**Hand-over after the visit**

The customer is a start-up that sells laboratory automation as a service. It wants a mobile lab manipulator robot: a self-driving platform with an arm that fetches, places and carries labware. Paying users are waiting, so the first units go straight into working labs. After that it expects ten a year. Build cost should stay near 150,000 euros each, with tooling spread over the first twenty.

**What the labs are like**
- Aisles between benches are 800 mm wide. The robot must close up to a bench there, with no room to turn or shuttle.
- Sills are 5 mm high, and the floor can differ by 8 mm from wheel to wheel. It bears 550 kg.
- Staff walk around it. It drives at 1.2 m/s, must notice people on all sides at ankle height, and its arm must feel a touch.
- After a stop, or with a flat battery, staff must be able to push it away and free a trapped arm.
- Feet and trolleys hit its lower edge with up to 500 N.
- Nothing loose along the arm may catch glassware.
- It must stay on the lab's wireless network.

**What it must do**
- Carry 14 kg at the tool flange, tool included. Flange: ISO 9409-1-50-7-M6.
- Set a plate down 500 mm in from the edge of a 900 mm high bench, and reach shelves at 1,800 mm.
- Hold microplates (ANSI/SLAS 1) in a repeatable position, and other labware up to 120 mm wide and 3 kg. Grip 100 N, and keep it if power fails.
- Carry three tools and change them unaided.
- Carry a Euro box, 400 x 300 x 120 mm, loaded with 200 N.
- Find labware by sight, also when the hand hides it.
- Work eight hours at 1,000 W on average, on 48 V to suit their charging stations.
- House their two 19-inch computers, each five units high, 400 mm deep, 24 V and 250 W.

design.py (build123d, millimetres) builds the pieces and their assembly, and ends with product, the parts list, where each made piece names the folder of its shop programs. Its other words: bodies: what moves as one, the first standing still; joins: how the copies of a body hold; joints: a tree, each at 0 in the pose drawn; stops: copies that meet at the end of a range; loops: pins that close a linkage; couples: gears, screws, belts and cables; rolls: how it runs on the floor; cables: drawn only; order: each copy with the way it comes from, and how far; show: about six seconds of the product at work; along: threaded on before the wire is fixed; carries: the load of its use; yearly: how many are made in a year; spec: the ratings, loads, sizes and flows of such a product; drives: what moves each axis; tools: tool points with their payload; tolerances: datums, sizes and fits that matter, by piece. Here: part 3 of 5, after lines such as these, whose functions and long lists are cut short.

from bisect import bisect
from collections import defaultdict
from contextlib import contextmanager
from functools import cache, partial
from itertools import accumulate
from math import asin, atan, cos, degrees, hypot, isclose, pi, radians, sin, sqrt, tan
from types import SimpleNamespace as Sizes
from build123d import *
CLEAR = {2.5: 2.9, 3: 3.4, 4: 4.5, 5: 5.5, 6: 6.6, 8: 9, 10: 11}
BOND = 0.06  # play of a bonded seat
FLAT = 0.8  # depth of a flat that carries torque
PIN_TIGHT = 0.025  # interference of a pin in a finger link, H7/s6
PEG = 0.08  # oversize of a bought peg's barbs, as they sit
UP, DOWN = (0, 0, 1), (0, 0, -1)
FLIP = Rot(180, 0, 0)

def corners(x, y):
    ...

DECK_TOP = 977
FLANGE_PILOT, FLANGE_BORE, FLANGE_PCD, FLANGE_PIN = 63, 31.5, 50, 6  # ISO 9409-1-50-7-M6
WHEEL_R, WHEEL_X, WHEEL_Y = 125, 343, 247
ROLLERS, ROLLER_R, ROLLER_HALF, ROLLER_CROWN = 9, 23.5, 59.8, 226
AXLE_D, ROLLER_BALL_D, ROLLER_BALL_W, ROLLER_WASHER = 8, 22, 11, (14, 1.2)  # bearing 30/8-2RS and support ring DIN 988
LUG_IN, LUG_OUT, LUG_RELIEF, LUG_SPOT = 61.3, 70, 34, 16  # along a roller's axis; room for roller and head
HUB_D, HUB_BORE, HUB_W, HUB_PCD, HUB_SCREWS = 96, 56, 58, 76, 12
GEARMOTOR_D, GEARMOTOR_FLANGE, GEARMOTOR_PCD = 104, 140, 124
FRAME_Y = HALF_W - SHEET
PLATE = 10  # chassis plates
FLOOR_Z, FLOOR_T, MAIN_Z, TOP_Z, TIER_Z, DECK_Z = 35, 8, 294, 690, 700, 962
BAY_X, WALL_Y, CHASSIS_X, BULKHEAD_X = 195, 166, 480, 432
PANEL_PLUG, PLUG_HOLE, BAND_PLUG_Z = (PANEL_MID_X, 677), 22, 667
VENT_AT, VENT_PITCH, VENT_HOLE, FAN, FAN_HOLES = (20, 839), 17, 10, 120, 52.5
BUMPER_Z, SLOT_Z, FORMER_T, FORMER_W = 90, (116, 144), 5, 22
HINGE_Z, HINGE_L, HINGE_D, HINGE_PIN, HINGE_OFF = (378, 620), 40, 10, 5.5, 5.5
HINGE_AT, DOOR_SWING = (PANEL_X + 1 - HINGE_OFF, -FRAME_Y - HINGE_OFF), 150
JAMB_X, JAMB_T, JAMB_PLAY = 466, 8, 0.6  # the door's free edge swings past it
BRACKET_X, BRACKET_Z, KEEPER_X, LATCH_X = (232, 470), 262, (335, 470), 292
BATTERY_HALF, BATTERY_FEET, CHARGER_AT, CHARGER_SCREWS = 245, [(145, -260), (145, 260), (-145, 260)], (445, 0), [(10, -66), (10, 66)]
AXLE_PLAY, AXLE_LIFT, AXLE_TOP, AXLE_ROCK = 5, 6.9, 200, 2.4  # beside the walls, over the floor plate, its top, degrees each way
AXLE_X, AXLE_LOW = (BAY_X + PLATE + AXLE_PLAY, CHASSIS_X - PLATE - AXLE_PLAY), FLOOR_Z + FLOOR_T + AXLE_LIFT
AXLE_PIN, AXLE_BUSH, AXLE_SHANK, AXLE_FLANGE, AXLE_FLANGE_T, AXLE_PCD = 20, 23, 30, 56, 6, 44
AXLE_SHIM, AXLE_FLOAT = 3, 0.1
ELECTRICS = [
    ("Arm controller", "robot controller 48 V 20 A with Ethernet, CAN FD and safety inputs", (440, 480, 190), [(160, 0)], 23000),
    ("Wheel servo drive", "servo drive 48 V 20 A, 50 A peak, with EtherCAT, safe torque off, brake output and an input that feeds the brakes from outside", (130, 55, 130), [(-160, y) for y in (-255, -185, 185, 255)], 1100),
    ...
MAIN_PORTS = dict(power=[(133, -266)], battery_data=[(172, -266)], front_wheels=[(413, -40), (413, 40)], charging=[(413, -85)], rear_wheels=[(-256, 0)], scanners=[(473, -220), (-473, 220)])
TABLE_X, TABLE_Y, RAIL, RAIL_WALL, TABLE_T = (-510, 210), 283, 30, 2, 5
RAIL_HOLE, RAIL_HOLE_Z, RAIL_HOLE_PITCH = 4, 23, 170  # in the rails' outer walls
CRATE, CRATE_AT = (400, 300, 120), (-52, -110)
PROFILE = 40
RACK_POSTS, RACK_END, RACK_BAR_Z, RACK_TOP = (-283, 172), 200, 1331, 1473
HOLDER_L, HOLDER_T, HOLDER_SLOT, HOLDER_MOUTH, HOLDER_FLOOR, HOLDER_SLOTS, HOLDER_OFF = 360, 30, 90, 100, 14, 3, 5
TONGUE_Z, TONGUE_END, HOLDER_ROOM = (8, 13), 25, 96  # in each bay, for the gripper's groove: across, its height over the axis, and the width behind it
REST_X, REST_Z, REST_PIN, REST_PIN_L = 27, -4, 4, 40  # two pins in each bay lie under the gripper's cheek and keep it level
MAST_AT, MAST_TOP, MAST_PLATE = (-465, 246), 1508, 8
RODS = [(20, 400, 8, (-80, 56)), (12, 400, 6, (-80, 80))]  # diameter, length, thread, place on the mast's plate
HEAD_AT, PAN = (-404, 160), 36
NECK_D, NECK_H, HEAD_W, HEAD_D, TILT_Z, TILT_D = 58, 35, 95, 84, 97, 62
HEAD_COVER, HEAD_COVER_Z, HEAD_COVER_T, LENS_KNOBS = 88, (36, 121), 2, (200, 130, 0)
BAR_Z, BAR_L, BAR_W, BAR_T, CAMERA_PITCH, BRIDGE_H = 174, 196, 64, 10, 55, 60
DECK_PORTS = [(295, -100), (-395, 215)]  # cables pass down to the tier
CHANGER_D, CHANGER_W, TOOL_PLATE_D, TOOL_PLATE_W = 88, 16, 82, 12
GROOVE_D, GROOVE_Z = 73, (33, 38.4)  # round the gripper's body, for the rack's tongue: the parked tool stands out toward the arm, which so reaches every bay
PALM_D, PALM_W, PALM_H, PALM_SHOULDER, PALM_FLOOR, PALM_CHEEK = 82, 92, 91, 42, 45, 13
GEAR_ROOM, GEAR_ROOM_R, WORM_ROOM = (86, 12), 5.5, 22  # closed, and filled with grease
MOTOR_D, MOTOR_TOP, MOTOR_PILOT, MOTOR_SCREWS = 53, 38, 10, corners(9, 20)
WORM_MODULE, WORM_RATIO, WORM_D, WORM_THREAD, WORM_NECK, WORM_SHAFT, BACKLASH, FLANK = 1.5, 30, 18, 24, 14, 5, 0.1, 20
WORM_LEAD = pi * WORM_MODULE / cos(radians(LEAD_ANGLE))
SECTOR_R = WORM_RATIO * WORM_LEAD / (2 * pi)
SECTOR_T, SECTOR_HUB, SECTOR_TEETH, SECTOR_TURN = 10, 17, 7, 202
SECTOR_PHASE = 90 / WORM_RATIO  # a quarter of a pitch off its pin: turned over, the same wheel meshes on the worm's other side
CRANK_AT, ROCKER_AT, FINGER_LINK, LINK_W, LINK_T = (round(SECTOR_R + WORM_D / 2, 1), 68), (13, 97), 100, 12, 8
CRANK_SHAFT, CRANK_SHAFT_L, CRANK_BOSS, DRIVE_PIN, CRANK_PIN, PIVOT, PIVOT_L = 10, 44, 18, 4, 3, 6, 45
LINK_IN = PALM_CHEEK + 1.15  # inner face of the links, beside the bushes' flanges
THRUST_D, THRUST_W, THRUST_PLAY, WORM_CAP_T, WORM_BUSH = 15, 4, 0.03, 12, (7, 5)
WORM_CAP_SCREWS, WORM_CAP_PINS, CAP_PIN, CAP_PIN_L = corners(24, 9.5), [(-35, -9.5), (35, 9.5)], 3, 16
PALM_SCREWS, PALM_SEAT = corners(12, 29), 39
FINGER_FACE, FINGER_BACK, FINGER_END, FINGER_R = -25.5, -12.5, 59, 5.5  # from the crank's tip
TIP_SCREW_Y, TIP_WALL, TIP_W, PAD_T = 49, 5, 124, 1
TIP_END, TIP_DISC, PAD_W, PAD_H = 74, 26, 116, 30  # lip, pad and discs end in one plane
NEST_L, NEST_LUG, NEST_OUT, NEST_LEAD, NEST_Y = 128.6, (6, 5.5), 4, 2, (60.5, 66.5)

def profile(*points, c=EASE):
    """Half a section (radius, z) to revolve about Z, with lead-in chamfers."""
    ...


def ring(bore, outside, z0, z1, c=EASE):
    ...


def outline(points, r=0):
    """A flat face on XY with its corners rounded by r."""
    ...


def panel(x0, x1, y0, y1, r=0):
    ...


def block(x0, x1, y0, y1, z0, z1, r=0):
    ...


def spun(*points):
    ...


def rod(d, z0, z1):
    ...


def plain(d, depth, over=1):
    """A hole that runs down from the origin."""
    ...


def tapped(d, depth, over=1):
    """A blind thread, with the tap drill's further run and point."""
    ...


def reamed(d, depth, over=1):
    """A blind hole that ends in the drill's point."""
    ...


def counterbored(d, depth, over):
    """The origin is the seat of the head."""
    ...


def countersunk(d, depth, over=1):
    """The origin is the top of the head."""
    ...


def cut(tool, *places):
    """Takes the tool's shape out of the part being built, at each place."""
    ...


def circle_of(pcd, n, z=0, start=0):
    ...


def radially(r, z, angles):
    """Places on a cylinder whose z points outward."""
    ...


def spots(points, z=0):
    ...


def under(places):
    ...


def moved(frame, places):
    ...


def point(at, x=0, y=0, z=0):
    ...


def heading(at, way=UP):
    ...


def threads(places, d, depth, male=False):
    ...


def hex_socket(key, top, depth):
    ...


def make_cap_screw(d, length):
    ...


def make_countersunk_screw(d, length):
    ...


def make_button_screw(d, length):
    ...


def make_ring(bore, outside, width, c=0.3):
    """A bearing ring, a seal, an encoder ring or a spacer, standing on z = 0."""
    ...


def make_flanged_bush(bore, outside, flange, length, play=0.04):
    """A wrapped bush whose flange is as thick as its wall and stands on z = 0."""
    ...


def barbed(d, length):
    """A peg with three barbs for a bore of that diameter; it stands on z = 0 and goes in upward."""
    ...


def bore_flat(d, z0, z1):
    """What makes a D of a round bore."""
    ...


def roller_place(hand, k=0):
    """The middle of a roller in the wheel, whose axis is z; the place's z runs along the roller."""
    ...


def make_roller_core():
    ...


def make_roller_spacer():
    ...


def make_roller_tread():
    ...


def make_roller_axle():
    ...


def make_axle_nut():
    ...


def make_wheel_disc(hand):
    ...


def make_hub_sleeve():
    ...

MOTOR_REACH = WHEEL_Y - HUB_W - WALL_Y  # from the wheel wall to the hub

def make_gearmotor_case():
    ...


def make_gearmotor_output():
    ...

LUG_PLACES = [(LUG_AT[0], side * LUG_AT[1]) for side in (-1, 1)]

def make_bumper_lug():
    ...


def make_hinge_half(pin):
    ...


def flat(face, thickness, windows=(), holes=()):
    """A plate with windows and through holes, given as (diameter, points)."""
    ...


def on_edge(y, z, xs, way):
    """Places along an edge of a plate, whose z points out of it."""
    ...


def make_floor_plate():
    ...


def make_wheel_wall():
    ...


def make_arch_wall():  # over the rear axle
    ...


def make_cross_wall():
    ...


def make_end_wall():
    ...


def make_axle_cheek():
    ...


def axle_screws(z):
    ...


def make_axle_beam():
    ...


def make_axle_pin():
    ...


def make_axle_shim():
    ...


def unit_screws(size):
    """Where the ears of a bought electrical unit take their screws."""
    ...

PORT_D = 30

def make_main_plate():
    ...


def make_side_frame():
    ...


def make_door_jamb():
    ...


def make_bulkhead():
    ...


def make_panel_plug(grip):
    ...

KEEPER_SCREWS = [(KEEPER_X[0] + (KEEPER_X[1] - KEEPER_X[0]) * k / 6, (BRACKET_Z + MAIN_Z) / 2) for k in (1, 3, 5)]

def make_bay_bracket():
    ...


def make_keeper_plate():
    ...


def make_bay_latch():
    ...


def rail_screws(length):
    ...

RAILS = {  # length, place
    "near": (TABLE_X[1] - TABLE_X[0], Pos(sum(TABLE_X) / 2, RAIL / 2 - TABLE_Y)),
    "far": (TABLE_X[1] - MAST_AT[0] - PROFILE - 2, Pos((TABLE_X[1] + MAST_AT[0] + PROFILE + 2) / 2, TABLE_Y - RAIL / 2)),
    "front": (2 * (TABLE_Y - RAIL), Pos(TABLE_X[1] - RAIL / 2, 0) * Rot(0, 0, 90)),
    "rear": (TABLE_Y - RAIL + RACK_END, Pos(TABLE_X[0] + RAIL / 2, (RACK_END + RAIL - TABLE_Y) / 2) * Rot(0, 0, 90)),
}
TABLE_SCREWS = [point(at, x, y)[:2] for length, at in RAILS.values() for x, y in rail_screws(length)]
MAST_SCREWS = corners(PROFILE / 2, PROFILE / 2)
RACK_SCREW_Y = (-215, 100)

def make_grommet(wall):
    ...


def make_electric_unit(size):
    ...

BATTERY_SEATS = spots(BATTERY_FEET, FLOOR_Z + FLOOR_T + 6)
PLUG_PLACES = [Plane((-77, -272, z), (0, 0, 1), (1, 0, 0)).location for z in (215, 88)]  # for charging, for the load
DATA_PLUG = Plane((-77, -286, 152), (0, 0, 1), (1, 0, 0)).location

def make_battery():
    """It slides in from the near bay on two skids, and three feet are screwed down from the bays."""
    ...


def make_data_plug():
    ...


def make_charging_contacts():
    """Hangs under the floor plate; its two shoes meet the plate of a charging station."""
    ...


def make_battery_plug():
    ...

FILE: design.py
def make_button(kind):
    top = {"stop": [(0, 32), (15, 31), (20, 27), (20, 21), (11, 19), (11, 12), (15, 12)], "reset": [(0, 12), (11, 12), (11, 14), (15, 13)], "key": [(0, 20), (12, 20), (15, 14)],
           "selector": [(0, 14), (12, 14), (15, 12)]}[kind]
    with BuildPart() as button:
        revolve(profile(*top, (15, 0), (11, 0), (11, -45), (0, -45), c=0), Axis.Z)
        if kind == "key":
            add(block(-4, 4, -1, 1, 20, 34))
            add(Pos(0, 0, 44) * Rot(90, 0, 0) * rod(24, -1, 1))
        if kind == "selector":
            add(block(-11, 11, -3, 3, 14, 26, 2))
    return button.part


def make_panel_nut(d):
    with BuildPart() as nut:
        add(hex_socket(d + 5, 4, 4))
        cut(rod(d, 0, 4))
    return nut.part


def make_fan():
    with BuildPart() as fan:
        add(block(-FAN / 2, FAN / 2, -FAN / 2, FAN / 2, 0, 25, 6))
        revolve(ring(44, FAN - 5, 0, 25, 0), Axis.Z, mode=Mode.SUBTRACT)
        with Locations(*circle_of(0, 7, 12.5)):
            add(Rot(22, 0, 0) * block(18, FAN / 2 - 6, -21, 21, -0.8, 0.8))
        add(block(-FAN / 2, FAN / 2, -3, 3, 22, 25))
        cut(plain(CLEAR[4], 25), *spots(corners(FAN_HOLES, FAN_HOLES), 25))
    return fan.part


def make_round_plug():
    with BuildPart() as plug:
        revolve(profile((0, -8), (8, -8), (8, 0), (11, 0), (11, 6), (13, 6), (13, 24), (10, 26), (10, 52), (7, 64), (0, 64), c=0), Axis.Z)
    return plug.part


def make_interface_module():
    with BuildPart() as module:
        add(block(-30, 30, -16, 16, 0, 22, 3))
        add(block(-20, -4, -7, 7, 22, 34))
    return module.part


# ================================================================ table, crate, tool rack and mast
RAIL_PORT = 10.5  # lets in the spacer that carries the screw's pull


def rail_holes(which):
    """In the wall that looks outward."""
    length, way = RAILS[which][0], 1 if which in ("near", "front") else -1
    return [Pos(length / 2 - 30 - k * RAIL_HOLE_PITCH, -way * RAIL / 2, RAIL_HOLE_Z) * Rot(90 * way, 0, 0) for k in range(int((length - 60) / RAIL_HOLE_PITCH) + 1)]


def make_table_rail(which):
    length = RAILS[which][0]
    with BuildPart() as rail:
        add(block(-length / 2, length / 2, -RAIL / 2, RAIL / 2, 0, RAIL))
        cut(block(-length / 2, length / 2, RAIL_WALL - RAIL / 2, RAIL / 2 - RAIL_WALL, RAIL_WALL, RAIL - RAIL_WALL))
        cut(plain(CLEAR[5], RAIL), *spots(rail_screws(length), RAIL))
        cut(plain(RAIL_PORT, RAIL / 2), *spots(rail_screws(length), RAIL))
        cut(plain(RAIL_HOLE, RAIL_WALL), *rail_holes(which))
    return rail.part


def make_rail_plug():
    half = RAIL / 2 - RAIL_WALL + PEG / 2
    with BuildPart() as plug:
        add(block(-RAIL / 2, RAIL / 2, -RAIL / 2, RAIL / 2, 0, 1.5, 1))
        add(block(0.6 - half, half - 0.6, 0.6 - half, half - 0.6, -12, 0, 2))
        for z in (-3, -6, -9):
            add(block(-half, half, -half, half, z - 0.6, z, 2))  # ribs
        cut(block(3 - half, half - 3, 3 - half, half - 3, -12, 0, 1))
    return plug.part


LOCATORS = [Pos(*CRATE_AT) * Rot(0, 0, turn) * Pos(CRATE[0] / 2, y) for turn in (0, 180) for y in (-78, 78)]
LOCATOR_SCREWS = [(24, -16), (24, 16)]


def make_table_plate():
    x, y = MAST_AT[0] + PROFILE + 2, MAST_AT[1] - PROFILE - 2
    edge = outline([(TABLE_X[0], -TABLE_Y), (TABLE_X[1], -TABLE_Y), (TABLE_X[1], TABLE_Y), (x, TABLE_Y), (x, y), (TABLE_X[0], y)], 2)
    with BuildPart() as plate:
        add(flat(edge, TABLE_T, holes=[(4, [point(at, *p)[:2] for at in LOCATORS for p in LOCATOR_SCREWS]), (PORT_D, DECK_PORTS[1:])]))
        cut(countersunk(5, TABLE_T), *spots(TABLE_SCREWS, TABLE_T))
    return plate.part


def make_crate_locator():
    with BuildPart() as locator:
        add(block(-9.5, 36, -30, 30, 0, 12, 3))
        add(block(-9.5, 12, -30, 30, 12, 26, 3))
        chamfer(locator.edges().group_by(Axis.Z)[-1], 2)
        cut(counterbored(4, 8, 10), *spots(LOCATOR_SCREWS, 7))
    return locator.part


def make_crate():
    x, y, h = CRATE[0] / 2, CRATE[1] / 2, CRATE[2]
    with BuildPart() as crate:
        add(block(-x, x, -y, y, 0, h, 10))
        cut(block(12.5 - x, x - 12.5, 12.5 - y, y - 12.5, 3, h, 6))
        for turn in (0, 180):
            cut(block(x - 10, x, -109, 109, 0, h - 18), Rot(0, 0, turn))
            cut(block(x - 13, x, -45, 45, h - 13, h - 4), Rot(0, 0, turn))  # hand grip
            for a, b in ((-168, -105), (-101, -52), (-48, 48), (52, 101), (105, 168)):
                cut(block(a, b, y - 10, y, 14, h - 18), Rot(0, 0, turn))
            for z0, z1 in ((14, 44), (48, 74), (78, h - 18), (h - 14, h - 4)):
                for side in (-1, 1):
                    cut(block(172, x - 12, side * (y - 8), side * y, z0, z1), Rot(0, 0, turn))
                    cut(block(x - 8, x, side * 113, side * (y - 12), z0, z1), Rot(0, 0, turn))
    return crate.part


SLOT = [(-4.1, 0), (-4.1, -4.3), (-9, -4.3), (-9, -6.5), (-4, -12), (4, -12), (9, -6.5), (9, -4.3), (4.1, -4.3), (4.1, 0)]
CORE_D = 6.8


def profile_points(cells):
    """The outline of a slotted profile of the 40 series, slot 8, that is so many cells wide. The small one has a closed face toward -x."""
    half = cells * PROFILE / 2
    side = [(half - 1.5, half)] + [((cells - 1 - 2 * k) * PROFILE / 2 - u, half + v) for k in range(cells) for u, v in SLOT] + [(1.5 - half, half)]
    return [tuple(point(Rot(0, 0, turn), *p)[:2]) for turn in (0, 90, 180, 270) for p in ((side[0], side[-1]) if cells == 1 and turn == 90 else side)]


CLOSED_SLOT = [(-PROFILE / 2 - v, u) for u, v in SLOT[2:-2]]


MAST_VOID = [(25, 6), (6, 25), (-6, 25), (-25, 6), (-25, -6), (-6, -25), (6, -25), (25, -6)]
# Lengths of the 40 x 40 profile: length, ends that are tapped, cross holes along it (countersunk or plain)
PROFILES = {
    "foot rail": (RACK_END - RACK_POSTS[0] + PROFILE / 2, (), [(y - RACK_POSTS[0] + PROFILE / 2, True) for y in RACK_POSTS] + [(y - RACK_POSTS[0] + PROFILE / 2, False) for y in RACK_SCREW_Y]),
    "tall post": (RACK_TOP - DECK_TOP - PROFILE, (0,), [(z - DECK_TOP - PROFILE, False) for z in (RACK_BAR_Z + PROFILE / 2, RACK_TOP - 50)]),
    "short post": (RACK_BAR_Z - DECK_TOP - PROFILE, (0, 1), []),
    "crossbar": (RACK_END - RACK_POSTS[0] - PROFILE / 2, (0,), [(RACK_POSTS[1] - RACK_POSTS[0] - PROFILE / 2, False)]),
    "stub": (RACK_TOP - RACK_BAR_Z - PROFILE, (), []),
}
HOLDER_SCREWS = [k * HOLDER_L / HOLDER_SLOTS / 2 for k in (-1, 1)]
HOLDER_SEAT = 14
HOLDER_BAYS = [Pos((k - (HOLDER_SLOTS - 1) / 2) * HOLDER_L / HOLDER_SLOTS, HOLDER_FLOOR + HOLDER_SLOT / 2) for k in range(HOLDER_SLOTS)]  # on a parked tool's axis
REST_PINS = [bay * Pos(x, -PALM_CHEEK - 0.2, REST_Z) * Rot(-90, 0, 0) for bay in HOLDER_BAYS for x in (-REST_X, REST_X)]  # their tips
HOLDER_MID = PROFILE + HOLDER_L / 2  # along the crossbar


def profile_holes(which):
    """The cross holes of a length of profile: place, diameter, and whether it is countersunk."""
    return [(Pos(0, 0, s) * Rot(90 if sunk else -90, 0, 0) * Pos(0, 0, PROFILE / 2), CLEAR[8], sunk) for s, sunk in PROFILES[which][2]]


def make_slot_nut():
    """Its origin lies in the profile's face, over the slot."""
    lip = SLOT[1][1]
    with BuildPart() as nut:
        extrude(Plane.XZ * outline([(-8, lip), (-8, lip - 2), (-4.7, lip - 6.7), (4.7, lip - 6.7), (8, lip - 2), (8, lip)]), 11, both=True)
        cut(plain(8, 12))
    return nut.part


def make_rack_profile(which):
    length, ends, _ = PROFILES[which]
    with BuildPart() as bar:
        extrude(outline(profile_points(1)), length)
        extrude(outline(CLOSED_SLOT), length, mode=Mode.SUBTRACT)
        cut(rod(CORE_D, 0, length))
        for end in ends:
            cut(plain(8, 24), Pos(0, 0, length) if end else FLIP)
        for at, d, sunk in profile_holes(which):
            cut(countersunk(8, PROFILE) if sunk else plain(d, PROFILE), at)
    return bar.part


def make_profile_cap():
    with BuildPart() as cap:
        add(block(-PROFILE / 2, PROFILE / 2, -PROFILE / 2, PROFILE / 2, 0, 4, 3))
        add(FLIP * barbed(CORE_D, 10))
    return cap.part


def make_mast():
    length = MAST_TOP - DECK_TOP
    with BuildPart() as mast:
        extrude(outline(profile_points(2)), length)
        extrude(outline(MAST_VOID), length, mode=Mode.SUBTRACT)
        cut(rod(CORE_D, 0, length), *spots(MAST_SCREWS))
        cut(plain(8, 24), *spots(MAST_SCREWS, length), *under(spots(MAST_SCREWS)))
    return mast.part


def make_tool_holder():
    """A tool is lowered into a bay: the tongue carries it by the groove in its body, and two pins keep it from turning."""
    h = RACK_TOP - RACK_BAR_Z - PROFILE
    top = h - HOLDER_BAYS[0].position.Y

    def bay(w, z0, z1, *flare):
        side = [(w / 2, 0), (w / 2, 10), *flare, (HOLDER_MOUTH / 2, top)]
        return rod(w, z0, z1).fuse(Solid.extrude(Pos(0, 0, z0) * outline(side + [(-x, y) for x, y in side[::-1]]), (0, 0, z1 - z0)))

    with BuildPart() as holder:
        add(block(-HOLDER_L / 2, HOLDER_L / 2, 0, h, -HOLDER_T / 2, HOLDER_T / 2))
        cut(bay(HOLDER_ROOM, -HOLDER_T / 2, TONGUE_Z[0]), *HOLDER_BAYS)
        cut(bay(GROOVE_D + 1, *TONGUE_Z, (HOLDER_ROOM / 2, TONGUE_END)), *HOLDER_BAYS)
        cut(bay(HOLDER_SLOT, TONGUE_Z[1], HOLDER_T / 2, (HOLDER_ROOM / 2, TONGUE_END)), *HOLDER_BAYS)
        cut(plain(REST_PIN + 0.4, REST_PIN_L), *REST_PINS)  # each pin stands on the floor of its hole, set in epoxy
        cut(counterbored(8, HOLDER_SEAT + 1, h), *on_edge(HOLDER_SEAT, -HOLDER_OFF, HOLDER_SCREWS, 1))
    return holder.part


HEAD_OFFSET = (HEAD_AT[0] - MAST_AT[0], HEAD_AT[1] - MAST_AT[1])
NECK_SCREWS, NECK_PORT = circle_of(44, 4, 0, 45), 12


def make_mast_plate():
    """It stays clear of the room over the rack's bays, where the wrist rises."""
    (x, y), (u, first), (_, last) = HEAD_OFFSET, RODS[0][3], RODS[1][3]
    edge = outline([(-PROFILE, -PROFILE), (x - 36, y - 8), (x - 12, y - 32), (x + 14, y - 32), (x + 36, y - 6), (PROFILE, PROFILE), (u + 16, last + 14), (u - 16, last + 14), (u - 16, first - 12)], 6)
    with BuildPart() as plate:
        add(flat(edge, MAST_PLATE, holes=[(CLEAR[4], [point(Pos(x, y) * at)[:2] for at in NECK_SCREWS]), (NECK_PORT, [(x, y)])]))
        cut(countersunk(8, MAST_PLATE), *spots(MAST_SCREWS, MAST_PLATE))
        for _, _, m, at in RODS:
            cut(countersunk(m, MAST_PLATE), Pos(*at) * FLIP)
    return plate.part


def make_mast_rod(k):
    """An antenna; its cable leaves at the foot, toward -x."""
    d, length, m, _ = RODS[k]
    with BuildPart() as bar:
        add(rod(d, 0, length))
        cut(plain(m, 15), FLIP)
    return bar.part


# ================================================================ pan-tilt head: z up from the mast plate, the cameras look along -y
PAN_SCREWS = circle_of(34, 4, NECK_H, 45)
TILT_AXIS = Pos(0, 0, TILT_Z) * Rot(0, 90, 0)  # z points to the yoke
TILT_CASE_SCREWS, TILT_SCREWS = circle_of(50, 4, 0, 45), circle_of(24, 4, 0, 45)
YOKE_IN, YOKE_T = HEAD_W / 2 + 1.5, 12
YOKE_SCREWS = [(x, 18) for x in (-36, 36)]
CAMERA_SCREWS = [(0, -10), (0, 10)]
INSERT_D, INSERT_L = 5.6, 8
PROJECTOR_SCREWS = [(0, -10), (0, 16)]
BRIDGE_SCREWS = [(x, 4) for x in (-CAMERA_PITCH / 2 + 3, CAMERA_PITCH / 2 - 3)]


def make_pan_case():
    with BuildPart() as case:
        revolve(profile((6, 0), (NECK_D / 2, 0), (NECK_D / 2, NECK_H - 3), (22.05, NECK_H - 3), (22.05, 16), (6, 16)), Axis.Z)
        cut(plain(4, 10), *under(NECK_SCREWS))
    return case.part


def make_pan_output():
    with BuildPart() as output:
        revolve(ring(12, 44, 16.05, NECK_H), Axis.Z)
        cut(plain(4, 12), *PAN_SCREWS)
    return output.part


def make_tilt_case():
    face = HEAD_W / 2 - 6
    with BuildPart() as case:
        revolve(profile((5, -HEAD_W / 2 - 20), (TILT_D / 2, -HEAD_W / 2 - 20), (TILT_D / 2, face), (17.05, face), (17.05, face - 20), (5, face - 20), c=1), Axis.Z)
        cut(plain(4, 10), *moved(Pos(0, 0, face), TILT_CASE_SCREWS))
    return case.part


def make_tilt_output():
    with BuildPart() as output:
        revolve(ring(10, 34, HEAD_W / 2 - 25.95, YOKE_IN), Axis.Z)
        cut(plain(4, 12), *moved(Pos(0, 0, YOKE_IN), TILT_SCREWS))
    return output.part


HEAD_FRONT = Pos(0, -HEAD_D / 2) * Rot(90, 0, 0)  # z outward, y up
HEAD_COVER_SCREWS = [(k * (HEAD_COVER / 2 - 5), z) for k in (-1, 1) for z in (HEAD_COVER_Z[0] + 6, HEAD_COVER_Z[1] - 6)]


def make_head_cover():
    return flat(panel(-HEAD_COVER / 2, HEAD_COVER / 2, *HEAD_COVER_Z, 3), HEAD_COVER_T, holes=[(3.2, HEAD_COVER_SCREWS)])


def make_head_housing():
    crest = 49
    with BuildPart() as housing:
        add(block(-HEAD_W / 2, HEAD_W / 2, -HEAD_D / 2, HEAD_D / 2, NECK_H, TILT_Z + crest, 3))
        add((TILT_AXIS * rod(2 * crest, -HEAD_W, HEAD_W)).fuse(block(-HEAD_W, HEAD_W, -HEAD_D, HEAD_D, 0, TILT_Z)), mode=Mode.INTERSECT)
        cut(rod(TILT_D + 0.4, -HEAD_W, HEAD_W / 2 - 6), TILT_AXIS)
        cut(rod(36, 0, HEAD_W), TILT_AXIS)
        cut(countersunk(4, 7), *moved(TILT_AXIS * Pos(0, 0, HEAD_W / 2), TILT_CASE_SCREWS))
        cut(block(-33, 33, -HEAD_D, HEAD_D / 2 - 5, NECK_H + 6, TILT_Z - 15, 4))  # room for the leads, behind the cover
        cut(plain(2.2, 9), *moved(HEAD_FRONT, spots(HEAD_COVER_SCREWS)))
        cut(counterbored(4, 7, 120), *moved(Pos(0, 0, 6), PAN_SCREWS))
        cut(rod(12, NECK_H, TILT_Z))
    return housing.part


def make_yoke():
    under_arm = TILT_Z + 54
    with BuildPart() as yoke:
        add(block(YOKE_IN, YOKE_IN + YOKE_T, -28, 28, TILT_Z - 32, TILT_Z + 32))
        add(block(YOKE_IN, YOKE_IN + YOKE_T, -26, 26, TILT_Z, under_arm + YOKE_T))
        add(block(-46, YOKE_IN + YOKE_T, -26, 26, under_arm, under_arm + YOKE_T))
        add(block(-44, 44, -24, 25, under_arm + YOKE_T, BAR_Z, 4))
        cut(block(-28, 28, -24, -18, under_arm + YOKE_T, BAR_Z - 4))
        cut(plain(CLEAR[4], YOKE_T), *moved(TILT_AXIS * Pos(0, 0, YOKE_IN + YOKE_T), TILT_SCREWS))
        cut(rod(10, 0, 100), TILT_AXIS)
        cut(counterbored(4, 20, 10), *under(spots(YOKE_SCREWS, BAR_Z - 17)))
    return yoke.part


def make_junction_box():
    with BuildPart() as box:
        add(block(YOKE_IN + YOKE_T, YOKE_IN + 42, -28, 28, TILT_Z - 32, TILT_Z + 32, 4))
        cut(counterbored(4, 5, 50), *moved(TILT_AXIS * Pos(0, 0, YOKE_IN + YOKE_T + 4), TILT_SCREWS))
    return box.part


def make_camera_bar():
    with BuildPart() as bar:
        add(flat(panel(-BAR_L / 2, BAR_L / 2, -BAR_W / 2, BAR_W / 2, 3), BAR_T, holes=[(4, YOKE_SCREWS)]))
        cut(countersunk(3, BAR_T), *under(spots((k * CAMERA_PITCH + x, y) for k in (-1, 0, 1) for x, y in CAMERA_SCREWS)))
        cut(countersunk(4, BAR_T), *under(spots(BRIDGE_SCREWS)))
    return bar.part

CAMERA_Z, C_MOUNT = 29, 25.4  # C mount, 1 inch x 32
CAMERA_EYE = Pos(0, -20, CAMERA_Z) * Rot(90, 0, 0)


def make_camera():
    with BuildPart() as camera:
        add(block(-14.5, 14.5, -20, 26, 0, CAMERA_Z + 15, 2))
        cut(plain(3, 8), *under(spots(CAMERA_SCREWS)))
        cut(plain(C_MOUNT, 5), CAMERA_EYE)
    return camera.part


def make_lens():
    with BuildPart() as lens:
        revolve(profile((0, -4), (C_MOUNT / 2, -4), (C_MOUNT / 2, 0), (16, 0), (16, 42), (14, 42), (13, 39), (0, 41), c=0), Axis.Z)
    return lens.part


def make_lens_ring():
    with BuildPart() as collar:
        revolve(ring(32, 43, 0, 8, 0.8), Axis.Z)
        add(Pos(0, 0, 4) * Rot(0, 90, 0) * spun((0, 20), (2, 20), (2, 24), (6.5, 24), (6.5, 30), (0, 30)))  # thumb screw
    return collar.part


def make_projector_bridge():
    with BuildPart() as bridge:
        add(block(-42, 42, -22, 28, BRIDGE_H - 6, BRIDGE_H, 2))
        for side in (-1, 1):
            add(block(side * 34, side * 42, -22, 28, BRIDGE_H, BRIDGE_H + 11, 2))
            add(block(side * 18, side * 32, -8, 20, 0, BRIDGE_H - 6, 2))
        cut(plain(INSERT_D, 18), *under(spots(BRIDGE_SCREWS)))
        cut(countersunk(4, 6), *under(spots(PROJECTOR_SCREWS, BRIDGE_H - 6)))
    return bridge.part


def make_projector():
    with BuildPart() as projector:
        add(block(-32, 32, -26, 40, 0, 68, 2))
        add(Pos(0, -26, 32) * Rot(90, 0, 0) * spun((0, 0), (28, 0), (28, 26), (22, 26), (18, 20), (0, 23)))
        for z in (20, 52):
            add(Pos(32, 15, z) * Rot(0, 90, 0) * spun((0, 0), (6, 0), (6, 14), (8, 14), (8, 50), (4, 62), (0, 62)))  # M12 plugs
        cut(plain(4, 12), *under(spots(PROJECTOR_SCREWS)))
    return projector.part


# ================================================================ tool changer and gripper: z along the tool, the fingers open along x
CHANGER_SCREWS = circle_of(FLANGE_PCD, 4, 8, 45)
TO_Y = Rot(90, 0, 0)  # lays a flat piece across the fingers' pivots
WRIST_CAMERA_AT, WRIST_CAMERA_SCREWS = Pos(0, PALM_CHEEK, 59) * Rot(-90, 0, 0), [(-15, 0), (15, 0)]


def make_changer_master():
    pilot = FLANGE_BORE / 2 - 0.01
    with BuildPart() as master:
        revolve(profile((8, -5), (pilot, -5), (pilot, 0), (CHANGER_D / 2, 0), (CHANGER_D / 2, CHANGER_W), (17, CHANGER_W), (17, CHANGER_W + 9), (0, CHANGER_W + 9), (0, 10), (8, 10), c=1), Axis.Z)
        cut(counterbored(6, 9, 20), *CHANGER_SCREWS)
        add(Pos(FLANGE_PCD / 2, 0) * rod(FLANGE_PIN - 0.02, -6, 0))
    return master.part


def make_changer_plate():
    with BuildPart() as plate:
        revolve(ring(34.05, TOOL_PLATE_D, 0, TOOL_PLATE_W, 1), Axis.Z)
        cut(plain(11, TOOL_PLATE_W), *moved(Pos(0, 0, 4), CHANGER_SCREWS))
        cut(plain(5, TOOL_PLATE_W), *spots(PALM_SCREWS, TOOL_PLATE_W))
    return plate.part


def pivots(x, z):
    """The mouths of a pair of cross bores, in the cheek that looks along -y."""
    return [Pos(k * x, -PALM_CHEEK, z) * TO_Y for k in (-1, 1)]


PALM_SECTION = [(MOTOR_D / 2 + 0.25, 0), (PALM_D / 2, 0), (PALM_D / 2, PALM_SHOULDER + 0.5), (PALM_W / 2, PALM_SHOULDER + 0.5), (PALM_W / 2, PALM_H), (MOTOR_PILOT / 2, PALM_H),
                (MOTOR_PILOT / 2, MOTOR_TOP), (MOTOR_D / 2 + 0.25, MOTOR_TOP)]


def gear_room():
    return panel(-GEAR_ROOM[0] / 2, GEAR_ROOM[0] / 2, -GEAR_ROOM[1] / 2, GEAR_ROOM[1] / 2, GEAR_ROOM_R)


def make_gripper_body():
    with BuildPart() as body:
        revolve(profile(*PALM_SECTION), Axis.Z)
        revolve(ring(GROOVE_D, PALM_D + 2, *GROOVE_Z, 0), Axis.Z, mode=Mode.SUBTRACT)
        for side in (-1, 1):
            cut(block(-50, 50, side * PALM_CHEEK, side * 50, PALM_SHOULDER, PALM_H))
        extrude(Pos(0, 0, PALM_FLOOR) * gear_room(), PALM_H, dir=UP, mode=Mode.SUBTRACT)
        cut(rod(WORM_ROOM, PALM_FLOOR, PALM_H))
        cut(plain(CRANK_SHAFT + 2, 2 * PALM_CHEEK), *pivots(*CRANK_AT))
        cut(counterbored(5, PALM_SEAT, 5), *spots(PALM_SCREWS, PALM_SEAT))
        cut(countersunk(3, PALM_SHOULDER - MOTOR_TOP, 0.01), *spots(MOTOR_SCREWS, PALM_SHOULDER))
        cut(plain(3, PALM_CHEEK - GEAR_ROOM[1] / 2), *moved(WRIST_CAMERA_AT, spots(WRIST_CAMERA_SCREWS)))
        cut(tapped(3, 9), *spots(WORM_CAP_SCREWS, PALM_H))
        cut(reamed(CAP_PIN - PIN_TIGHT, CAP_PIN_L / 2), *spots(WORM_CAP_PINS, PALM_H))
    return body.part


MOTOR_HUB, WORM_ENDS = 8, (MOTOR_TOP - 1, PALM_H + WORM_BUSH[1])


def make_gripper_motor():
    pilot, hub = MOTOR_PILOT / 2 - 0.03, MOTOR_HUB / 2 + 0.03
    with BuildPart() as motor:
        revolve(profile((0, 1), (MOTOR_D / 2, 1), (MOTOR_D / 2, MOTOR_TOP), (pilot, MOTOR_TOP), (pilot, MOTOR_TOP + 3), (hub, MOTOR_TOP + 3), (hub, 25), (0, 25)), Axis.Z)
        cut(plain(3, 7), *spots(MOTOR_SCREWS, MOTOR_TOP))
    return motor.part


def make_gripper_motor_shaft():
    with BuildPart() as shaft:
        add(rod(MOTOR_HUB, 25.05, PALM_FLOOR - 0.5))
        cut(rod(WORM_SHAFT + 0.02, WORM_ENDS[0] - 1, PALM_FLOOR))
        add(bore_flat(WORM_SHAFT, WORM_ENDS[0] - 1, PALM_FLOOR - 0.5))
    return shaft.part


WORM_ROOT, WORM_TIP = WORM_D / 2 - 1.25 * WORM_MODULE, WORM_D / 2 + WORM_MODULE


def groove_width(r):
    """Of the worm's thread, along its axis."""
    return WORM_LEAD / 2 + BACKLASH + 2 * (r - WORM_D / 2) * tan(radians(FLANK))


def worm_blank():
    journal, neck, low, high = WORM_SHAFT / 2, WORM_NECK / 2, PALM_FLOOR + THRUST_W, PALM_H - THRUST_W
    start, end = (CRANK_AT[1] + k * WORM_THREAD / 2 for k in (-1, 1))
    return profile((0, WORM_ENDS[0]), (journal, WORM_ENDS[0]), (journal, low), (neck, low), (neck, start - 1.5), (WORM_TIP, start + 2), (WORM_TIP, end - 2), (neck, end + 1.5), (neck, high),
                   (journal, high), (journal, WORM_ENDS[1]), (0, WORM_ENDS[1]), c=0.3)


def make_worm():
    """One right-hand start. It slides in the motor's hub, so that the thrust bearings take its 1.3 kN."""
    groove = Face(Wire.make_polygon([(r, 0, k * groove_width(r) / 2) for r, k in ((WORM_ROOT, -1), (WORM_TIP + 0.3, -1), (WORM_TIP + 0.3, 1), (WORM_ROOT, 1))]))
    turn = Solid.sweep(groove, Edge.make_helix(WORM_LEAD, WORM_LEAD, WORM_D / 2), is_frenet=True)
    with BuildPart() as worm:
        revolve(Rot(0, 0, 100) * worm_blank(), Axis.Z)
        for k in range(-4, 4):
            cut(turn, Pos(0, 0, CRANK_AT[1] + k * WORM_LEAD))
        cut(block(WORM_SHAFT / 2 - FLAT, 3, -3, 3, WORM_ENDS[0], PALM_FLOOR))
    return worm.part


def make_worm_cap():
    """Shuts the gear room, and bears the worm's upper end and the rockers."""
    with BuildPart() as lid:
        add(rod(PALM_W, 0, WORM_CAP_T))
        add(block(-50, 50, -PALM_CHEEK, PALM_CHEEK, 0, WORM_CAP_T), mode=Mode.INTERSECT)
        cut(plain(CLEAR[3], WORM_CAP_T), *spots(WORM_CAP_SCREWS, WORM_CAP_T))
        cut(plain(CAP_PIN + 0.01, WORM_CAP_T), *spots(WORM_CAP_PINS, WORM_CAP_T))
        cut(reamed(WORM_BUSH[0], WORM_BUSH[1] + 1), FLIP)
        cut(plain(PIVOT + 2, 2 * PALM_CHEEK), *pivots(ROCKER_AT[0], ROCKER_AT[1] - PALM_H))
    return lid.part


TOOTH_ANGLE = 360 / WORM_RATIO
SECTOR_GAPS = [SECTOR_PHASE + (k - SECTOR_TEETH / 2) * TOOTH_ANGLE for k in range(SECTOR_TEETH + 1)]


def polar(r, angle):
    return r * cos(radians(angle)), r * sin(radians(angle))


SECTOR_RIM, THROAT_R = SECTOR_R + 1.5 * WORM_MODULE, CRANK_AT[0] - SECTOR_R - WORM_MODULE
HOB_R = WORM_TIP + 0.25 * WORM_MODULE  # the gaps' floor follows this circle round the worm


def sector_blank():
    first, last = SECTOR_GAPS[0], SECTOR_GAPS[-1]
    with BuildSketch() as blank:
        Circle(SECTOR_RIM)
        Polygon((0, 0), polar(2 * SECTOR_RIM, first), polar(2 * SECTOR_RIM, last), align=None, mode=Mode.INTERSECT)
        Circle(SECTOR_HUB / 2)
    return blank.face()


def flank_point(side, x, z):
    """Radius and angle at which the wheel touches that point of the worm's flank which lies x from the worm's axis, in the plane z from the wheel's middle."""
    r, lean, lead = hypot(x, z), side * tan(radians(FLANK)), WORM_LEAD / (2 * pi)
    y = side * WORM_LEAD / 4 + (WORM_D / 2 - r) * lean + lead * atan(z / x)
    contact = (x - CRANK_AT[0] + SECTOR_R) / (lean * x / r + lead * z / r ** 2)  # its normal passes through the pitch point
    return hypot(CRANK_AT[0] - x, contact), degrees(atan(contact / (CRANK_AT[0] - x)) + (y - contact) / SECTOR_R)


def gap_flanks(z):
    """Both flanks of the gap that the worm sweeps in that plane, about the x axis, from the floor to beyond the rim."""
    tip, root, floor = sqrt(WORM_TIP ** 2 - z * z), CRANK_AT[0] - SECTOR_R - 1.25 * WORM_MODULE, CRANK_AT[0] - sqrt(HOB_R ** 2 - z * z)
    flanks = [[flank_point(side, tip + (root - tip) * k / 5, z) for k in range(6)] for side in (-1, 1)]
    return [[polar(*p) for p in ((floor, flank[0][1]), *flank)] for flank in flanks]


def tooth_gap(z):
    flanks = [[Vector(*p, z) for p in flank] for flank in gap_flanks(z)]
    beyond = [flank[-1] + Vector(2, 0) for flank in flanks]
    lines = [(flanks[0][0], flanks[1][0]), beyond, *(flank[:2] for flank in flanks), *((flank[-1], end) for flank, end in zip(flanks, beyond))]
    return Wire([*(Edge.make_spline(flank[1:]) for flank in flanks), *(Edge.make_line(*line) for line in lines)])


def make_worm_wheel():
    """A sector of a throated wheel: its teeth wrap round the worm and touch it along lines."""
    middle = Pos(0, 0, SECTOR_T / 2)
    gap = Solid.make_loft([tooth_gap((SECTOR_T + 1) * k / 6) for k in range(-3, 4)])
    with BuildPart() as wheel:
        extrude(sector_blank(), SECTOR_T, dir=UP)
        cut(Solid.make_torus(CRANK_AT[0], THROAT_R), middle * Rot(0, 0, 180))
        cut(gap, *[middle * Rot(0, 0, a) for a in SECTOR_GAPS])
        cut(plain(CRANK_SHAFT + 0.02, SECTOR_T), Pos(0, 0, SECTOR_T))
        cut(plain(DRIVE_PIN - PIN_TIGHT, SECTOR_HUB), *radially(SECTOR_HUB / 2, SECTOR_T / 2, [90]))
    return wheel.part


# The cross holes of a crank's shaft: diameter, place along it, angle
SHAFT_PINS = [(DRIVE_PIN, 0, SECTOR_TURN - 90), (CRANK_PIN, LINK_IN + LINK_T / 2, 0), (CRANK_PIN, -LINK_IN - LINK_T / 2, 0)]


def make_crank_shaft():
    with BuildPart() as shaft:
        add(rod(CRANK_SHAFT, -CRANK_SHAFT_L / 2, CRANK_SHAFT_L / 2))
        for d, z, angle in SHAFT_PINS:
            cut(plain(d - PIN_TIGHT, CRANK_SHAFT + 1), *radially(CRANK_SHAFT / 2, z, [angle]))
    return shaft.part


def make_finger_link(driven):
    with BuildPart() as link:
        with BuildSketch():
            with Locations((0, FINGER_LINK / 2)):
                SlotCenterToCenter(FINGER_LINK, LINK_W, rotation=90)
            if driven:
                Circle(CRANK_BOSS / 2)
        extrude(amount=LINK_T)
        cut(plain(PIVOT - PIN_TIGHT, LINK_T), Pos(0, FINGER_LINK, LINK_T))
        cut(plain(CRANK_SHAFT + 0.02 if driven else PIVOT - PIN_TIGHT, LINK_T), Pos(0, 0, LINK_T))
        if driven:
            cut(plain(CRANK_PIN - PIN_TIGHT, CRANK_BOSS + 1), *radially(CRANK_BOSS / 2, LINK_T / 2, [0]))
    return link.part


ROCKER_TIP = (ROCKER_AT[0] - CRANK_AT[0], ROCKER_AT[1] - CRANK_AT[1])


def tip_screws(x):
    return [Pos(x, TIP_SCREW_Y, z) * Rot(0, 90, 0) for z in (-6, 6)]


def finger_outline():
    return outline([(-8, -8), (8, -8), (8, 8), (FINGER_BACK, 36), (FINGER_BACK, FINGER_END), (FINGER_FACE, FINGER_END), (FINGER_FACE, 22)], FINGER_R)


def make_finger():
    with BuildPart() as finger:
        extrude(finger_outline(), PALM_CHEEK, both=True)
        cut(plain(PIVOT + 2, 2 * PALM_CHEEK), *spots([(0, 0), ROCKER_TIP], PALM_CHEEK))
        cut(plain(4, FINGER_BACK - FINGER_FACE), *tip_screws(FINGER_BACK))
    return finger.part


def make_fingertip():
    pad, half, top, (thick, high) = PAD_T - CRANK_AT[0], TIP_W / 2, FINGER_END + TIP_WALL, NEST_LUG
    nest, front = NEST_L / 2, pad - PAD_T - NEST_OUT
    lug = [(pad, nest), (front + NEST_LEAD, nest), (front, nest + NEST_LEAD), (front, nest + thick), (pad, nest + thick)]
    with BuildPart() as tip:
        add(block(pad, FINGER_BACK + TIP_WALL, 38.5, top, -PALM_CHEEK - 4, PALM_CHEEK + 4, 3))
        add(block(pad, pad + 12, 40, top, -half, half, 3))
        add(block(pad, pad + TIP_WALL, TIP_END - PAD_H, TIP_END, -half, half))  # lip behind the pad
        for side, own, other in ((-1, *NEST_Y), (1, *NEST_Y[::-1])):
            add(Pos(pad, TIP_END - TIP_DISC / 2, side * (half + 2)) * Rot(0, 90, 0) * rod(TIP_DISC, 0, 16))
            extrude(Plane.XZ.offset(-own) * outline([(x, side * z) for x, z in lug]), high, dir=(0, 1, 0))
            cut(block(pad, pad + 3, other - 0.5, other + high + 0.5, *sorted((side * (nest - 0.5), side * (nest + thick + 0.5)))))  # room for the other finger's lug
        cut(block(FINGER_FACE - 0.2, FINGER_BACK, 30, FINGER_END + 0.2, -PALM_CHEEK - 0.1, PALM_CHEEK + 0.1))
        cut(plain(CLEAR[4], TIP_WALL), *tip_screws(FINGER_BACK + TIP_WALL))
    return tip.part


def make_grip_pad():
    with BuildPart() as pad:
        add(block(-CRANK_AT[0], PAD_T - CRANK_AT[0], TIP_END - PAD_H, TIP_END, -PAD_W / 2, PAD_W / 2))
    return pad.part


def make_pin(d, length):
    with BuildPart() as pin:
        revolve(profile((0, 0), (d / 2, 0), (d / 2, length), (0, length), c=0.5), Axis.Z)
    return pin.part


def make_wrist_camera():
    with BuildPart() as camera:
        add(block(-21, 21, -9, 14, 0, 30, 4))
        cut(counterbored(3, 7, 30), *spots(WRIST_CAMERA_SCREWS, 6))
        for x in (-9, 9):
            cut(rod(9, 0, 2), Pos(x, -7, 21) * Rot(90, 0, 0))
    return camera.part


# ================================================================ pieces, places and order of assembly
SHAPES, PIECES, PLACES = {}, {}, defaultdict(list)
BODIES, JOINS, JOINTS, STOPS, COUPLES, LOOPS, POWERED = {"frame": []}, [], [], [], [], [], []
ORDER = []
open_steps = [ORDER]

AL, AL_HARD, AL_CAST, AL_PROFILE, AL_SHEET = "aluminium 6061-T6", "aluminium 7075-T6", "aluminium A356", "aluminium 6063-T6", "aluminium 5052-H32"
STEEL, STEEL_SHEET, SHAFT_STEEL, STAINLESS_HARD, BRONZE = "mild steel S235", "steel DC01", "steel C45", "stainless steel 420", "phosphor bronze"
SILVER, BLUE, ORANGE, SLATE, BLACK, PALE = "#c9cad0 paint", "#4aa3e8 paint", "#e8821c paint", "#39434c paint", "#121315 paint", "#dcdcda paint"


def made(name, make, material, finish, *sizes, **more):
    SHAPES[name] = partial(make, *sizes)
    PIECES[name] = {"folder": name.lower().replace(" ", "_"), "material": material, "finish": finish, **more}
    return name


def bought(name, as_sold, make, *sizes, **more):
    SHAPES[name] = partial(make, *sizes)
    PIECES[name] = {"bought": as_sold, **more}
    return name


def cap(d, length):
    return bought(f"Cap screw M{d}x{length}", f"ISO4762 M{d}x{length}", make_cap_screw, d, length)


def sunk(d, length):
    return bought(f"Countersunk screw M{d}x{length}", f"ISO10642 M{d}x{length}", make_countersunk_screw, d, length)


def button(d, length):
    return bought(f"Button screw M{d}x{length}", f"ISO7380 M{d}x{length}", make_button_screw, d, length, finish="stainless steel")


def panel_nut(d):
    return bought(f"Panel nut M{d}", f"panel nut M{d} x 1", make_panel_nut, d, material="brass", finish="nickel", grams=d // 3, threads=threads([Pos(0, 0, 4)], d, 4))


def sleeve(name, hole, bore, length, material="rubber EPDM"):
    return bought(name, f"cable grommet sleeve {hole} x {length:g}", make_ring, bore, hole - BOND, length, 0, material=material, finish="black rubber", grams=round(0.001 * (hole ** 2 - bore ** 2) * length, 2))


def dowel(name, d, length):
    return bought(name, f"hardened dowel pin {d} m6 x {length}, steel, ISO 8734", make_pin, d, length, material="steel", finish="bright steel", grams=round(0.0062 * d * d * length, 1))


def bush(name, bore, outside, flange, length):
    grams = round(0.006 * (outside ** 2 - bore ** 2) * (length + 3), 1)
    return bought(name, f"flanged composite bush {bore} x {outside} x {length}, flange {flange}", make_flanged_bush, bore, outside, flange, length, material="bronze", grams=grams)


def hole_plug(name, grip):
    return bought(name, f"snap-in hole plug {PLUG_HOLE} for a wall of {grip}", make_panel_plug, grip, material="PA6", finish="#343a48 plastic", grams=2)


def grommet(wall):
    return bought(f"Grommet for {wall} mm", f"cable grommet {PORT_D} for a wall of {wall}", make_grommet, wall, material="rubber EPDM", finish="grey rubber", grams=5)


def put(name, at, /, body="frame", way=UP, join=None, together=False, travel=150, **step):
    """Places one copy. way: where it comes from, in its own coordinates; together: it goes in with the copy before; join: (copy, kind)."""
    PLACES[name].append(at)
    copy = f"{name}-{len(PLACES[name])}"
    BODIES.setdefault(body, []).append(copy)
    if together:
        open_steps[-1][-1]["put"].append(copy)
    else:
        open_steps[-1].append({"put": [copy], **({"from": heading(at, way), "travel": travel} if open_steps[-1] and not step else step)})
    for other, kind in [join] if isinstance(join, tuple) else join or []:
        JOINS.append([copy, other, kind])
    return copy


def fasten(name, places, body="frame"):
    """Screws that point the same way go in at one step."""
    return [put(name, at, body, together=k > 0 and heading(at) == heading(places[k - 1]), travel=SHAPES[name].args[-1] + 10 if "screw" in name else 20) for k, at in enumerate(places)]


@contextmanager
def group(name, way=None, travel=300, **step):
    """What is put inside is built aside, and then comes from the given way."""
    steps = []
    open_steps.append(steps)
    yield
    open_steps.pop()
    open_steps[-1] += [{"group": name, "steps": steps}, {"put": ["@" + name], **({"from": list(way), "travel": travel} if way else step)}]


def hinge(name, on, moves, at, way=UP, **more):
    JOINTS.append({"name": name, "type": "hinge", "on": on, "moves": moves, "at": point(at), "axis": heading(at, way), **more})


def copies(name):
    shape = SHAPES[name]()
    return [Compound.cast(shape.wrapped.Moved(at.wrapped)) for at in PLACES[name]]


ENDS = (Pos(), Rot(0, 0, 180))  # the platform is the same when turned half round
SIDE = Rot(90, 0, 0)  # stands a flat piece along the near side, its top face outward
ACROSS = Plane.YZ.location
HINGE = f"weld-on lift-off hinge with lips, {HINGE_D} x {HINGE_L}, for doors to 12 kg"


def build_chassis():
    floor = put(made("Floor plate", make_floor_plate, STEEL, BLACK), Pos(0, 0, FLOOR_Z))
    walls = [put(made("Cross wall", make_cross_wall, STEEL, ORANGE), end * Pos(BAY_X, 0) * ACROSS, way=(0, 1, 0), join=(floor, "weld")) for end in ENDS]
    for end, cross in zip(ENDS, walls[:]):
        rear = end is ENDS[1] and put(made("End wall", make_end_wall, STEEL, BLACK), end * Pos(CHASSIS_X - PLATE, 0) * ACROSS, way=(0, 1, 0), join=(floor, "weld"))
        for y in (PLATE - WALL_Y, WALL_Y):
            wall = made("Arch wall", make_arch_wall, STEEL, BLACK) if rear else made("Wheel wall", make_wheel_wall, STEEL, BLACK)
            walls.append(put(wall, end * Pos(0, y) * SIDE, way=(0, 1, 0), join=[(rear or floor, "weld"), (cross, "weld")]))
            put(made("Bumper lug", make_bumper_lug, STEEL, BLACK), end * Pos(*LUG_PLACES[y > 0], BUMPER_Z + FORMER_T), way=(1, 0, 0), join=(rear or walls[-1], "weld"))
    main = put(made("Main plate", make_main_plate, STEEL, ORANGE), Pos(0, 0, MAIN_Z), join=[(wall, "weld") for wall in (*walls, rear)])
    brackets = [(end * Pos(0, y) * SIDE, y < 0) for end in ENDS for y in (-FRAME_Y + 14, FRAME_Y - 6)]
    for at, _ in brackets:
        put(made("Bay bracket", make_bay_bracket, STEEL, ORANGE), at, way=(0, -1, 0), join=(main, "weld"))
    sides = [put(made("Side frame", make_side_frame, STEEL, ORANGE), end * Pos(0, PLATE - FRAME_Y) * SIDE, way=(0, 1, 0), join=(main, "weld")) for end in ENDS]
    for end, side in zip(ENDS, sides):
        put(made("Bulkhead", make_bulkhead, STEEL, ORANGE), end * Pos(BULKHEAD_X, 0) * ACROSS, way=(0, 1, 0), join=[(other, "weld") for other in (main, *sides)])
        put(made("Door jamb", make_door_jamb, STEEL, ORANGE), end * Pos(0, JAMB_T + JAMB_PLAY - FRAME_Y) * SIDE, way=(-1, 0, 0), join=(side, "weld"))
        for z in HINGE_Z:
            put(bought("Door hinge pin", HINGE, make_hinge_half, True, material="steel", finish="bright steel", grams=14), end * Pos(*HINGE_AT, z), way=(0, -1, 0), join=(side, "weld"))
    for at in spots(sum(MAIN_PORTS.values(), []), MAIN_Z + PLATE):
        put(grommet(PLATE), at, join=(main, "snap"))
    return brackets


def fit_rear_axle():
    end, body = ENDS[1], "rear axle"
    pins = [end * Plane((AXLE_X[k] + way * PLATE, 0, WHEEL_R), (0, way, 0), (way, 0, 0)).location for k, way in enumerate((1, -1))]  # z points into the axle
    for at, wall in zip(pins, ("Cross wall-2", "End wall-1")):
        put(bush("Axle bush", AXLE_PIN, AXLE_BUSH, AXLE_SHANK, 11.5), at * Pos(0, 0, -PLATE - AXLE_PLAY), join=(wall, "press"), travel=30)
    with group(body, (0, -1, 0), 500):
        beams = [put(made("Axle beam", make_axle_beam, STEEL, BLACK), end * Pos(AXLE_X[0], 0) * ACROSS, body)]
        cheeks = [put(made("Axle cheek", make_axle_cheek, STEEL, BLACK), end * Pos(0, y) * SIDE, body, (0, 1, 0), (beams[0], "weld")) for y in (PLATE - WALL_Y, WALL_Y)]
        put("Axle beam", end * Pos(AXLE_X[1] - PLATE, 0) * ACROSS, body, (0, 1, 0), [(cheek, "weld") for cheek in cheeks])
    for at in pins:
        way_in = [heading(at, (0, 0, 90)), [0, 0, -250]]  # up through the floor plate's window
        put(made("Axle shim", make_axle_shim, STEEL_SHEET, "bright steel"), at, body, path=way_in)
        put(made("Axle pin", make_axle_pin, SHAFT_STEEL, "bright steel"), at * Pos(0, 0, AXLE_SHIM), body, path=way_in)
        for k, seat in enumerate(moved(at, axle_screws(AXLE_SHIM + AXLE_FLANGE_T))):
            put(cap(6, 20), seat, body, together=k > 0, path=way_in)
    hinge(body, "frame", body, Pos(-WHEEL_X, 0, WHEEL_R), (1, 0, 0), range=[-AXLE_ROCK, AXLE_ROCK], holds_by="load")
    STOPS.extend({"joint": body, "at": angle, "between": [cheek, "Floor plate-1"]} for angle, cheek in zip((-AXLE_ROCK, AXLE_ROCK), cheeks))


def fit_bays(brackets):
    for at, near in brackets:
        put(made("Keeper plate", make_keeper_plate, AL_SHEET, "aluminium"), at * Pos(0, 0, 8 if near else -3), way=UP if near else DOWN)
        face = at * Pos(0, 0, 8) if near else at
        outward = Pos() if near else FLIP
        fasten(button(5, 10), [face * spot * outward * Pos(0, 0, 3) for spot in spots(KEEPER_SCREWS)])
        seat = face * Pos(LATCH_X, KEEPER_SCREWS[0][1]) * outward
        put(bought("Bay latch", "quarter-turn latch socket 28 x 28, M16", make_bay_latch, material="zinc", finish="grey steel", grams=45, threads=threads([Pos()], 16, 14, True)), seat)
        put(panel_nut(16), seat * Pos(0, 0, -8) * FLIP, travel=20)


def fit_electrics():
    at = Pos(*CHARGER_AT, FLOOR_Z)
    put(bought("Charging contacts", "floor charging contacts 60 V 80 A, two poles, dead until docked", make_charging_contacts, material="PA6", finish="black plastic", grams=450), at, way=DOWN)
    fasten(cap(5, 12), moved(at, under(spots(CHARGER_SCREWS, -4))))
    pack = "lithium-ion battery 48 V 200 Ah with protection, thermistor, fuse, switched outlets and charge display"
    battery = put(bought("Battery", pack, make_battery, material="steel", finish=BLACK, grams=75000), Pos(), way=(0, -1, 0), travel=650)
    fasten(cap(8, 16), BATTERY_SEATS)
    for at in PLUG_PLACES:  # held by their sprung contacts; pulled by its handle, the lower one isolates the robot
        put(bought("Battery plug", "battery plug 80 V 160 A with bow handle", make_battery_plug, material="PA6", finish="#59626c plastic", grams=380), at, join=(battery, "press"), path=[[20, 0, 0], [0, -200, 0]])
    put(bought("Battery data plug", "circular push-pull plug 12, 5 poles", make_data_plug, material="brass", finish="nickel", grams=35), DATA_PLUG, join=(battery, "press"), path=[[20, 0, 0], [0, -200, 0]])
    for name, rating, size, places, grams in ELECTRICS:
        for x, y in places:
            at = Pos(x, y, MAIN_Z + PLATE)
            put(bought(name, rating, make_electric_unit, size, material="steel", finish="grey paint", grams=grams), at)
            fasten(cap(5, 12), moved(at, spots(unit_screws(size), 3)))


WHEELS = {f"{end} {side}": (sx, sy) for end, sx in (("front", 1), ("rear", -1)) for side, sy in (("right", -1), ("left", 1))}
TYRES = defaultdict(list)


def fit_wheel(name, sx, sy):
    body, carrier, hand = f"{name} wheel", "frame" if sx > 0 else "rear axle", sx * sy
    seat = Plane((sx * WHEEL_X, sy * WALL_Y, WHEEL_R), (1, 0, 0), (0, sy, 0)).location
    hub = Plane((sx * WHEEL_X, sy * WHEEL_Y, WHEEL_R), (0, 0, -1), (0, sy, 0)).location
    motor = "servo gearmotor 48 V 750 W, 55 N m at the output of its planetary reducer 25 to 1, with encoder and spring brake"
    case = put(bought("Wheel gearmotor case", motor, make_gearmotor_case, material="steel", finish="black paint", grams=5800), seat, carrier)
    output = put(bought("Wheel gearmotor output", motor, make_gearmotor_output, material="steel", finish="bright steel", grams=1400, threads=threads(circle_of(HUB_PCD, HUB_SCREWS, MOTOR_REACH), 6, 17)), seat, body, together=True)
    fasten(cap(8, 16), moved(seat, circle_of(GEARMOTOR_PCD, 6, 8)), carrier)
    disc = made(f"Wheel disc {'right' if hand > 0 else 'left'} hand", make_wheel_disc, AL_CAST, "#b4b3b0 paint", hand)
    bearing, race = f"double row angular contact ball bearing 30/8-2RS, {AXLE_D} x {ROLLER_BALL_D} x {ROLLER_BALL_W}, static 2.6 kN", (AXLE_D + ROLLER_BALL_D) / 2
    steel = dict(material="bearing steel", finish="bright steel")
    outer_ring = bought("Roller bearing outer ring", bearing, make_ring, race + 0.06, ROLLER_BALL_D, ROLLER_BALL_W, grams=13, **steel)
    inner_ring = bought("Roller bearing inner ring", bearing, make_ring, AXLE_D, race, ROLLER_BALL_W, grams=8, **steel)
    washer = bought("Roller washer", f"hardened support ring {AXLE_D} x {ROLLER_WASHER[0]} x {ROLLER_WASHER[1]}, DIN 988", make_ring, AXLE_D + 0.1, *ROLLER_WASHER, 0, material="spring steel", finish="bright steel", grams=1)
    with group(body, heading(hub)):
        inner = put(disc, hub * FLIP, body)
        put(disc, hub, body)
        put(made("Hub sleeve", make_hub_sleeve, AL, "#b4b3b0 paint"), hub, body, join=(inner, "glue"))
        for k in range(ROLLERS):
            at, roller = hub * roller_place(hand, k), f"{name} roller {k + 1}"
            with group(roller, heading(at, (1, 0, 0))):
                core = put(made("Roller core", make_roller_core, AL, "aluminium"), at, roller)
                TYRES[body].append(put(made("Roller tread", make_roller_tread, "TPU", "#4a4650 rubber"), at, roller, join=(core, "overmould"), in_place="poured"))  # polyurethane, 95 Shore A
                put(made("Roller spacer", make_roller_spacer, AL, "aluminium"), at, body)
                for end in (at, at * FLIP):  # the roller's thrust goes from the core's shoulder through bearing and washer to the lug
                    put(outer_ring, end * Pos(0, 0, ROLLER_HALF - ROLLER_BALL_W), roller, join=(core, "press"))
                    put(inner_ring, end * Pos(0, 0, ROLLER_HALF - ROLLER_BALL_W), body, together=True)
                    put(washer, end * Pos(0, 0, ROLLER_HALF), body, travel=20)
            put(bought("Roller axle", "shoulder screw 8 x 140, M6", make_roller_axle, material="steel", finish="blackened steel", grams=60, threads=threads([Pos(0, 0, -2 * LUG_OUT)], 6, 8, True)), at * Pos(0, 0, LUG_OUT), body)
            put(bought("Axle nut", "ISO7040 M6", make_axle_nut), at * FLIP * Pos(0, 0, LUG_OUT), body)
            hinge(roller, body, roller, at)
    fasten(cap(6, 130), moved(hub, circle_of(HUB_PCD, HUB_SCREWS, HUB_W)), body)
    JOINTS.insert(1, {"name": body, "type": "hinge", "on": carrier, "moves": body, "at": point(hub), "axis": [0, 1, 0]})
    POWERED.append({"joint": body, "by": [case, output], "rated": 55, "peak": 150, "speed": 690, "brake": True})
